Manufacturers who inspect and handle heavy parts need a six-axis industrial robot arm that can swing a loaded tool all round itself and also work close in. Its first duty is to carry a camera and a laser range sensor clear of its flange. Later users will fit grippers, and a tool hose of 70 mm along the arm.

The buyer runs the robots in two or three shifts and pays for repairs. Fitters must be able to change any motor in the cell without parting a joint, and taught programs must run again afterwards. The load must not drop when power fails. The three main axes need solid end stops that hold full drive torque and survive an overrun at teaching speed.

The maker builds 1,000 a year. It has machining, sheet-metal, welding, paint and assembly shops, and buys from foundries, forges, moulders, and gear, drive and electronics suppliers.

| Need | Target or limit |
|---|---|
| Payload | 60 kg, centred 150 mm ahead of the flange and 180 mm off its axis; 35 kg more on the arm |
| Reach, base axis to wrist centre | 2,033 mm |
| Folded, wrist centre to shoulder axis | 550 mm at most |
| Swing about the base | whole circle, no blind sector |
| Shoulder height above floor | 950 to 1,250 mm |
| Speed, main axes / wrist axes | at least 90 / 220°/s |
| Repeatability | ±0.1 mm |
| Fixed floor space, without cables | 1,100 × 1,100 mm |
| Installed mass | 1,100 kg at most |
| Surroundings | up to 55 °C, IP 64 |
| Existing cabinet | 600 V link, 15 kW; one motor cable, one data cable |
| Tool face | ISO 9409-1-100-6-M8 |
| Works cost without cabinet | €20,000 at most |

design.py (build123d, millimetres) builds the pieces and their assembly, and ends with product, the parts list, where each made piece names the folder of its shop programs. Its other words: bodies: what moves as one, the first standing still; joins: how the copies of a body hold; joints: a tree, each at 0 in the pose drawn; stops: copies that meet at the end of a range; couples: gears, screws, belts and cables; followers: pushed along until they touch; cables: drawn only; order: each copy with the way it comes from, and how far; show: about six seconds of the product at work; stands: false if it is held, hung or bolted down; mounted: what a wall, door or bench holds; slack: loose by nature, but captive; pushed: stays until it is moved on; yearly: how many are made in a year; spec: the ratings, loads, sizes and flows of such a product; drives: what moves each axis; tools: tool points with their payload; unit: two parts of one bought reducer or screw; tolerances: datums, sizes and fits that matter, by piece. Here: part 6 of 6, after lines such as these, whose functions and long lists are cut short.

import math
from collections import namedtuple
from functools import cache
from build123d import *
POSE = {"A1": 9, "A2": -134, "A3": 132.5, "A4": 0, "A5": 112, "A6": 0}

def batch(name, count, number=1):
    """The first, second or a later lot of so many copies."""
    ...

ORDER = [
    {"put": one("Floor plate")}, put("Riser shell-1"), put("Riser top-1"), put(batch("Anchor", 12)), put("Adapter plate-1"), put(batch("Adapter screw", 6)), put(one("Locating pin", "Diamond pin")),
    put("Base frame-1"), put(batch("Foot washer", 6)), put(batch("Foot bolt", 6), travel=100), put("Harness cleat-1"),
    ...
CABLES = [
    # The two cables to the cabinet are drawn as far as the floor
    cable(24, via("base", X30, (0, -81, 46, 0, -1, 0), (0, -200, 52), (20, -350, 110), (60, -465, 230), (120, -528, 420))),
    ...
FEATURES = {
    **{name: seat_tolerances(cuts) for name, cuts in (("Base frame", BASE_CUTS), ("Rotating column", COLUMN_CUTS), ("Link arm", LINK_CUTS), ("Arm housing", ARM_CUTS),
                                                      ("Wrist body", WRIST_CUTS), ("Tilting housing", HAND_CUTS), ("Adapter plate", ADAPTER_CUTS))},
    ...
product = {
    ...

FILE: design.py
    # Supply, all from the cabinet, which holds the six inverters, the brake outputs and the two-channel stop circuit that cuts them:
    #   motor rails, 600 V link: A1 and A2 19 A (48 A for under a second), A3 10.4 A (26 A), A4 to A6 4.5 A (12 A); brakes 24 V, 5 A in all; earth. They enter at X30.
    #   At top speed the motors' back EMF is 290 V (A1), 340 V (A3) and 280 V (A4), of the 424 V that the link gives.
    #   logic rail 24 V 0.3 A and the serial link enter at X31, and go to J1 of the resolver board.
    # Each motor and its brake: X30, motor harness, conduit (A1 and A2: its branch), power lead, power plug.
    # Each resolver and winding thermistor: J101 to J601 of the board, data harness, conduit, signal lead, resolver plug;
    #   each lead is four twisted pairs in a screen, which the board earths to its box.
    # Earth: base frame and connector plate by leads from the junction box's stud, drum and guard by contact washers, the link arm by its own lead,
    #   column and arm by their motors' earth cores and bare flanges.
    # The boom's sensors share the camera's 24 V lead, which hangs loose: the cell's tool hose is not fitted.
    "cables": CABLES,
    "order": ORDER,
    "show": [
        {"move": {"A1": -40, "A2": 62, "A3": -48, "A5": -36}, "seconds": 1.4},
        {"move": {"A1": -40, "A2": 88, "A3": -62, "A4": 35, "A5": -60, "A6": 90}, "seconds": 1},
        {"move": {"A1": 35, "A2": 88, "A3": -62, "A4": -35, "A5": -60, "A6": -90}, "seconds": 1.6},
        {"move": {"A1": 35, "A2": 45, "A3": -70, "A4": -90, "A5": -130, "A6": 0}, "seconds": 1.1},
        {"move": dict.fromkeys(POSE, 0), "seconds": 1.4},
    ],
    "tolerances": {name: {"general": "ISO 2768-mK", "features": features} for name, features in FEATURES.items()},
    "stands": False,
    "mounted": ["Floor plate-1", *batch("Anchor", 12)],
    # 665 kg for the robot; riser, plates, hose holders and boom are estimated at 305 kg
    "spec": {"grams": 970000, "volts": 600, "watts": 15000, "ambient": 55, "ip": 64, "mates": [["Tool flange-1", "PCD 100"]]},
}
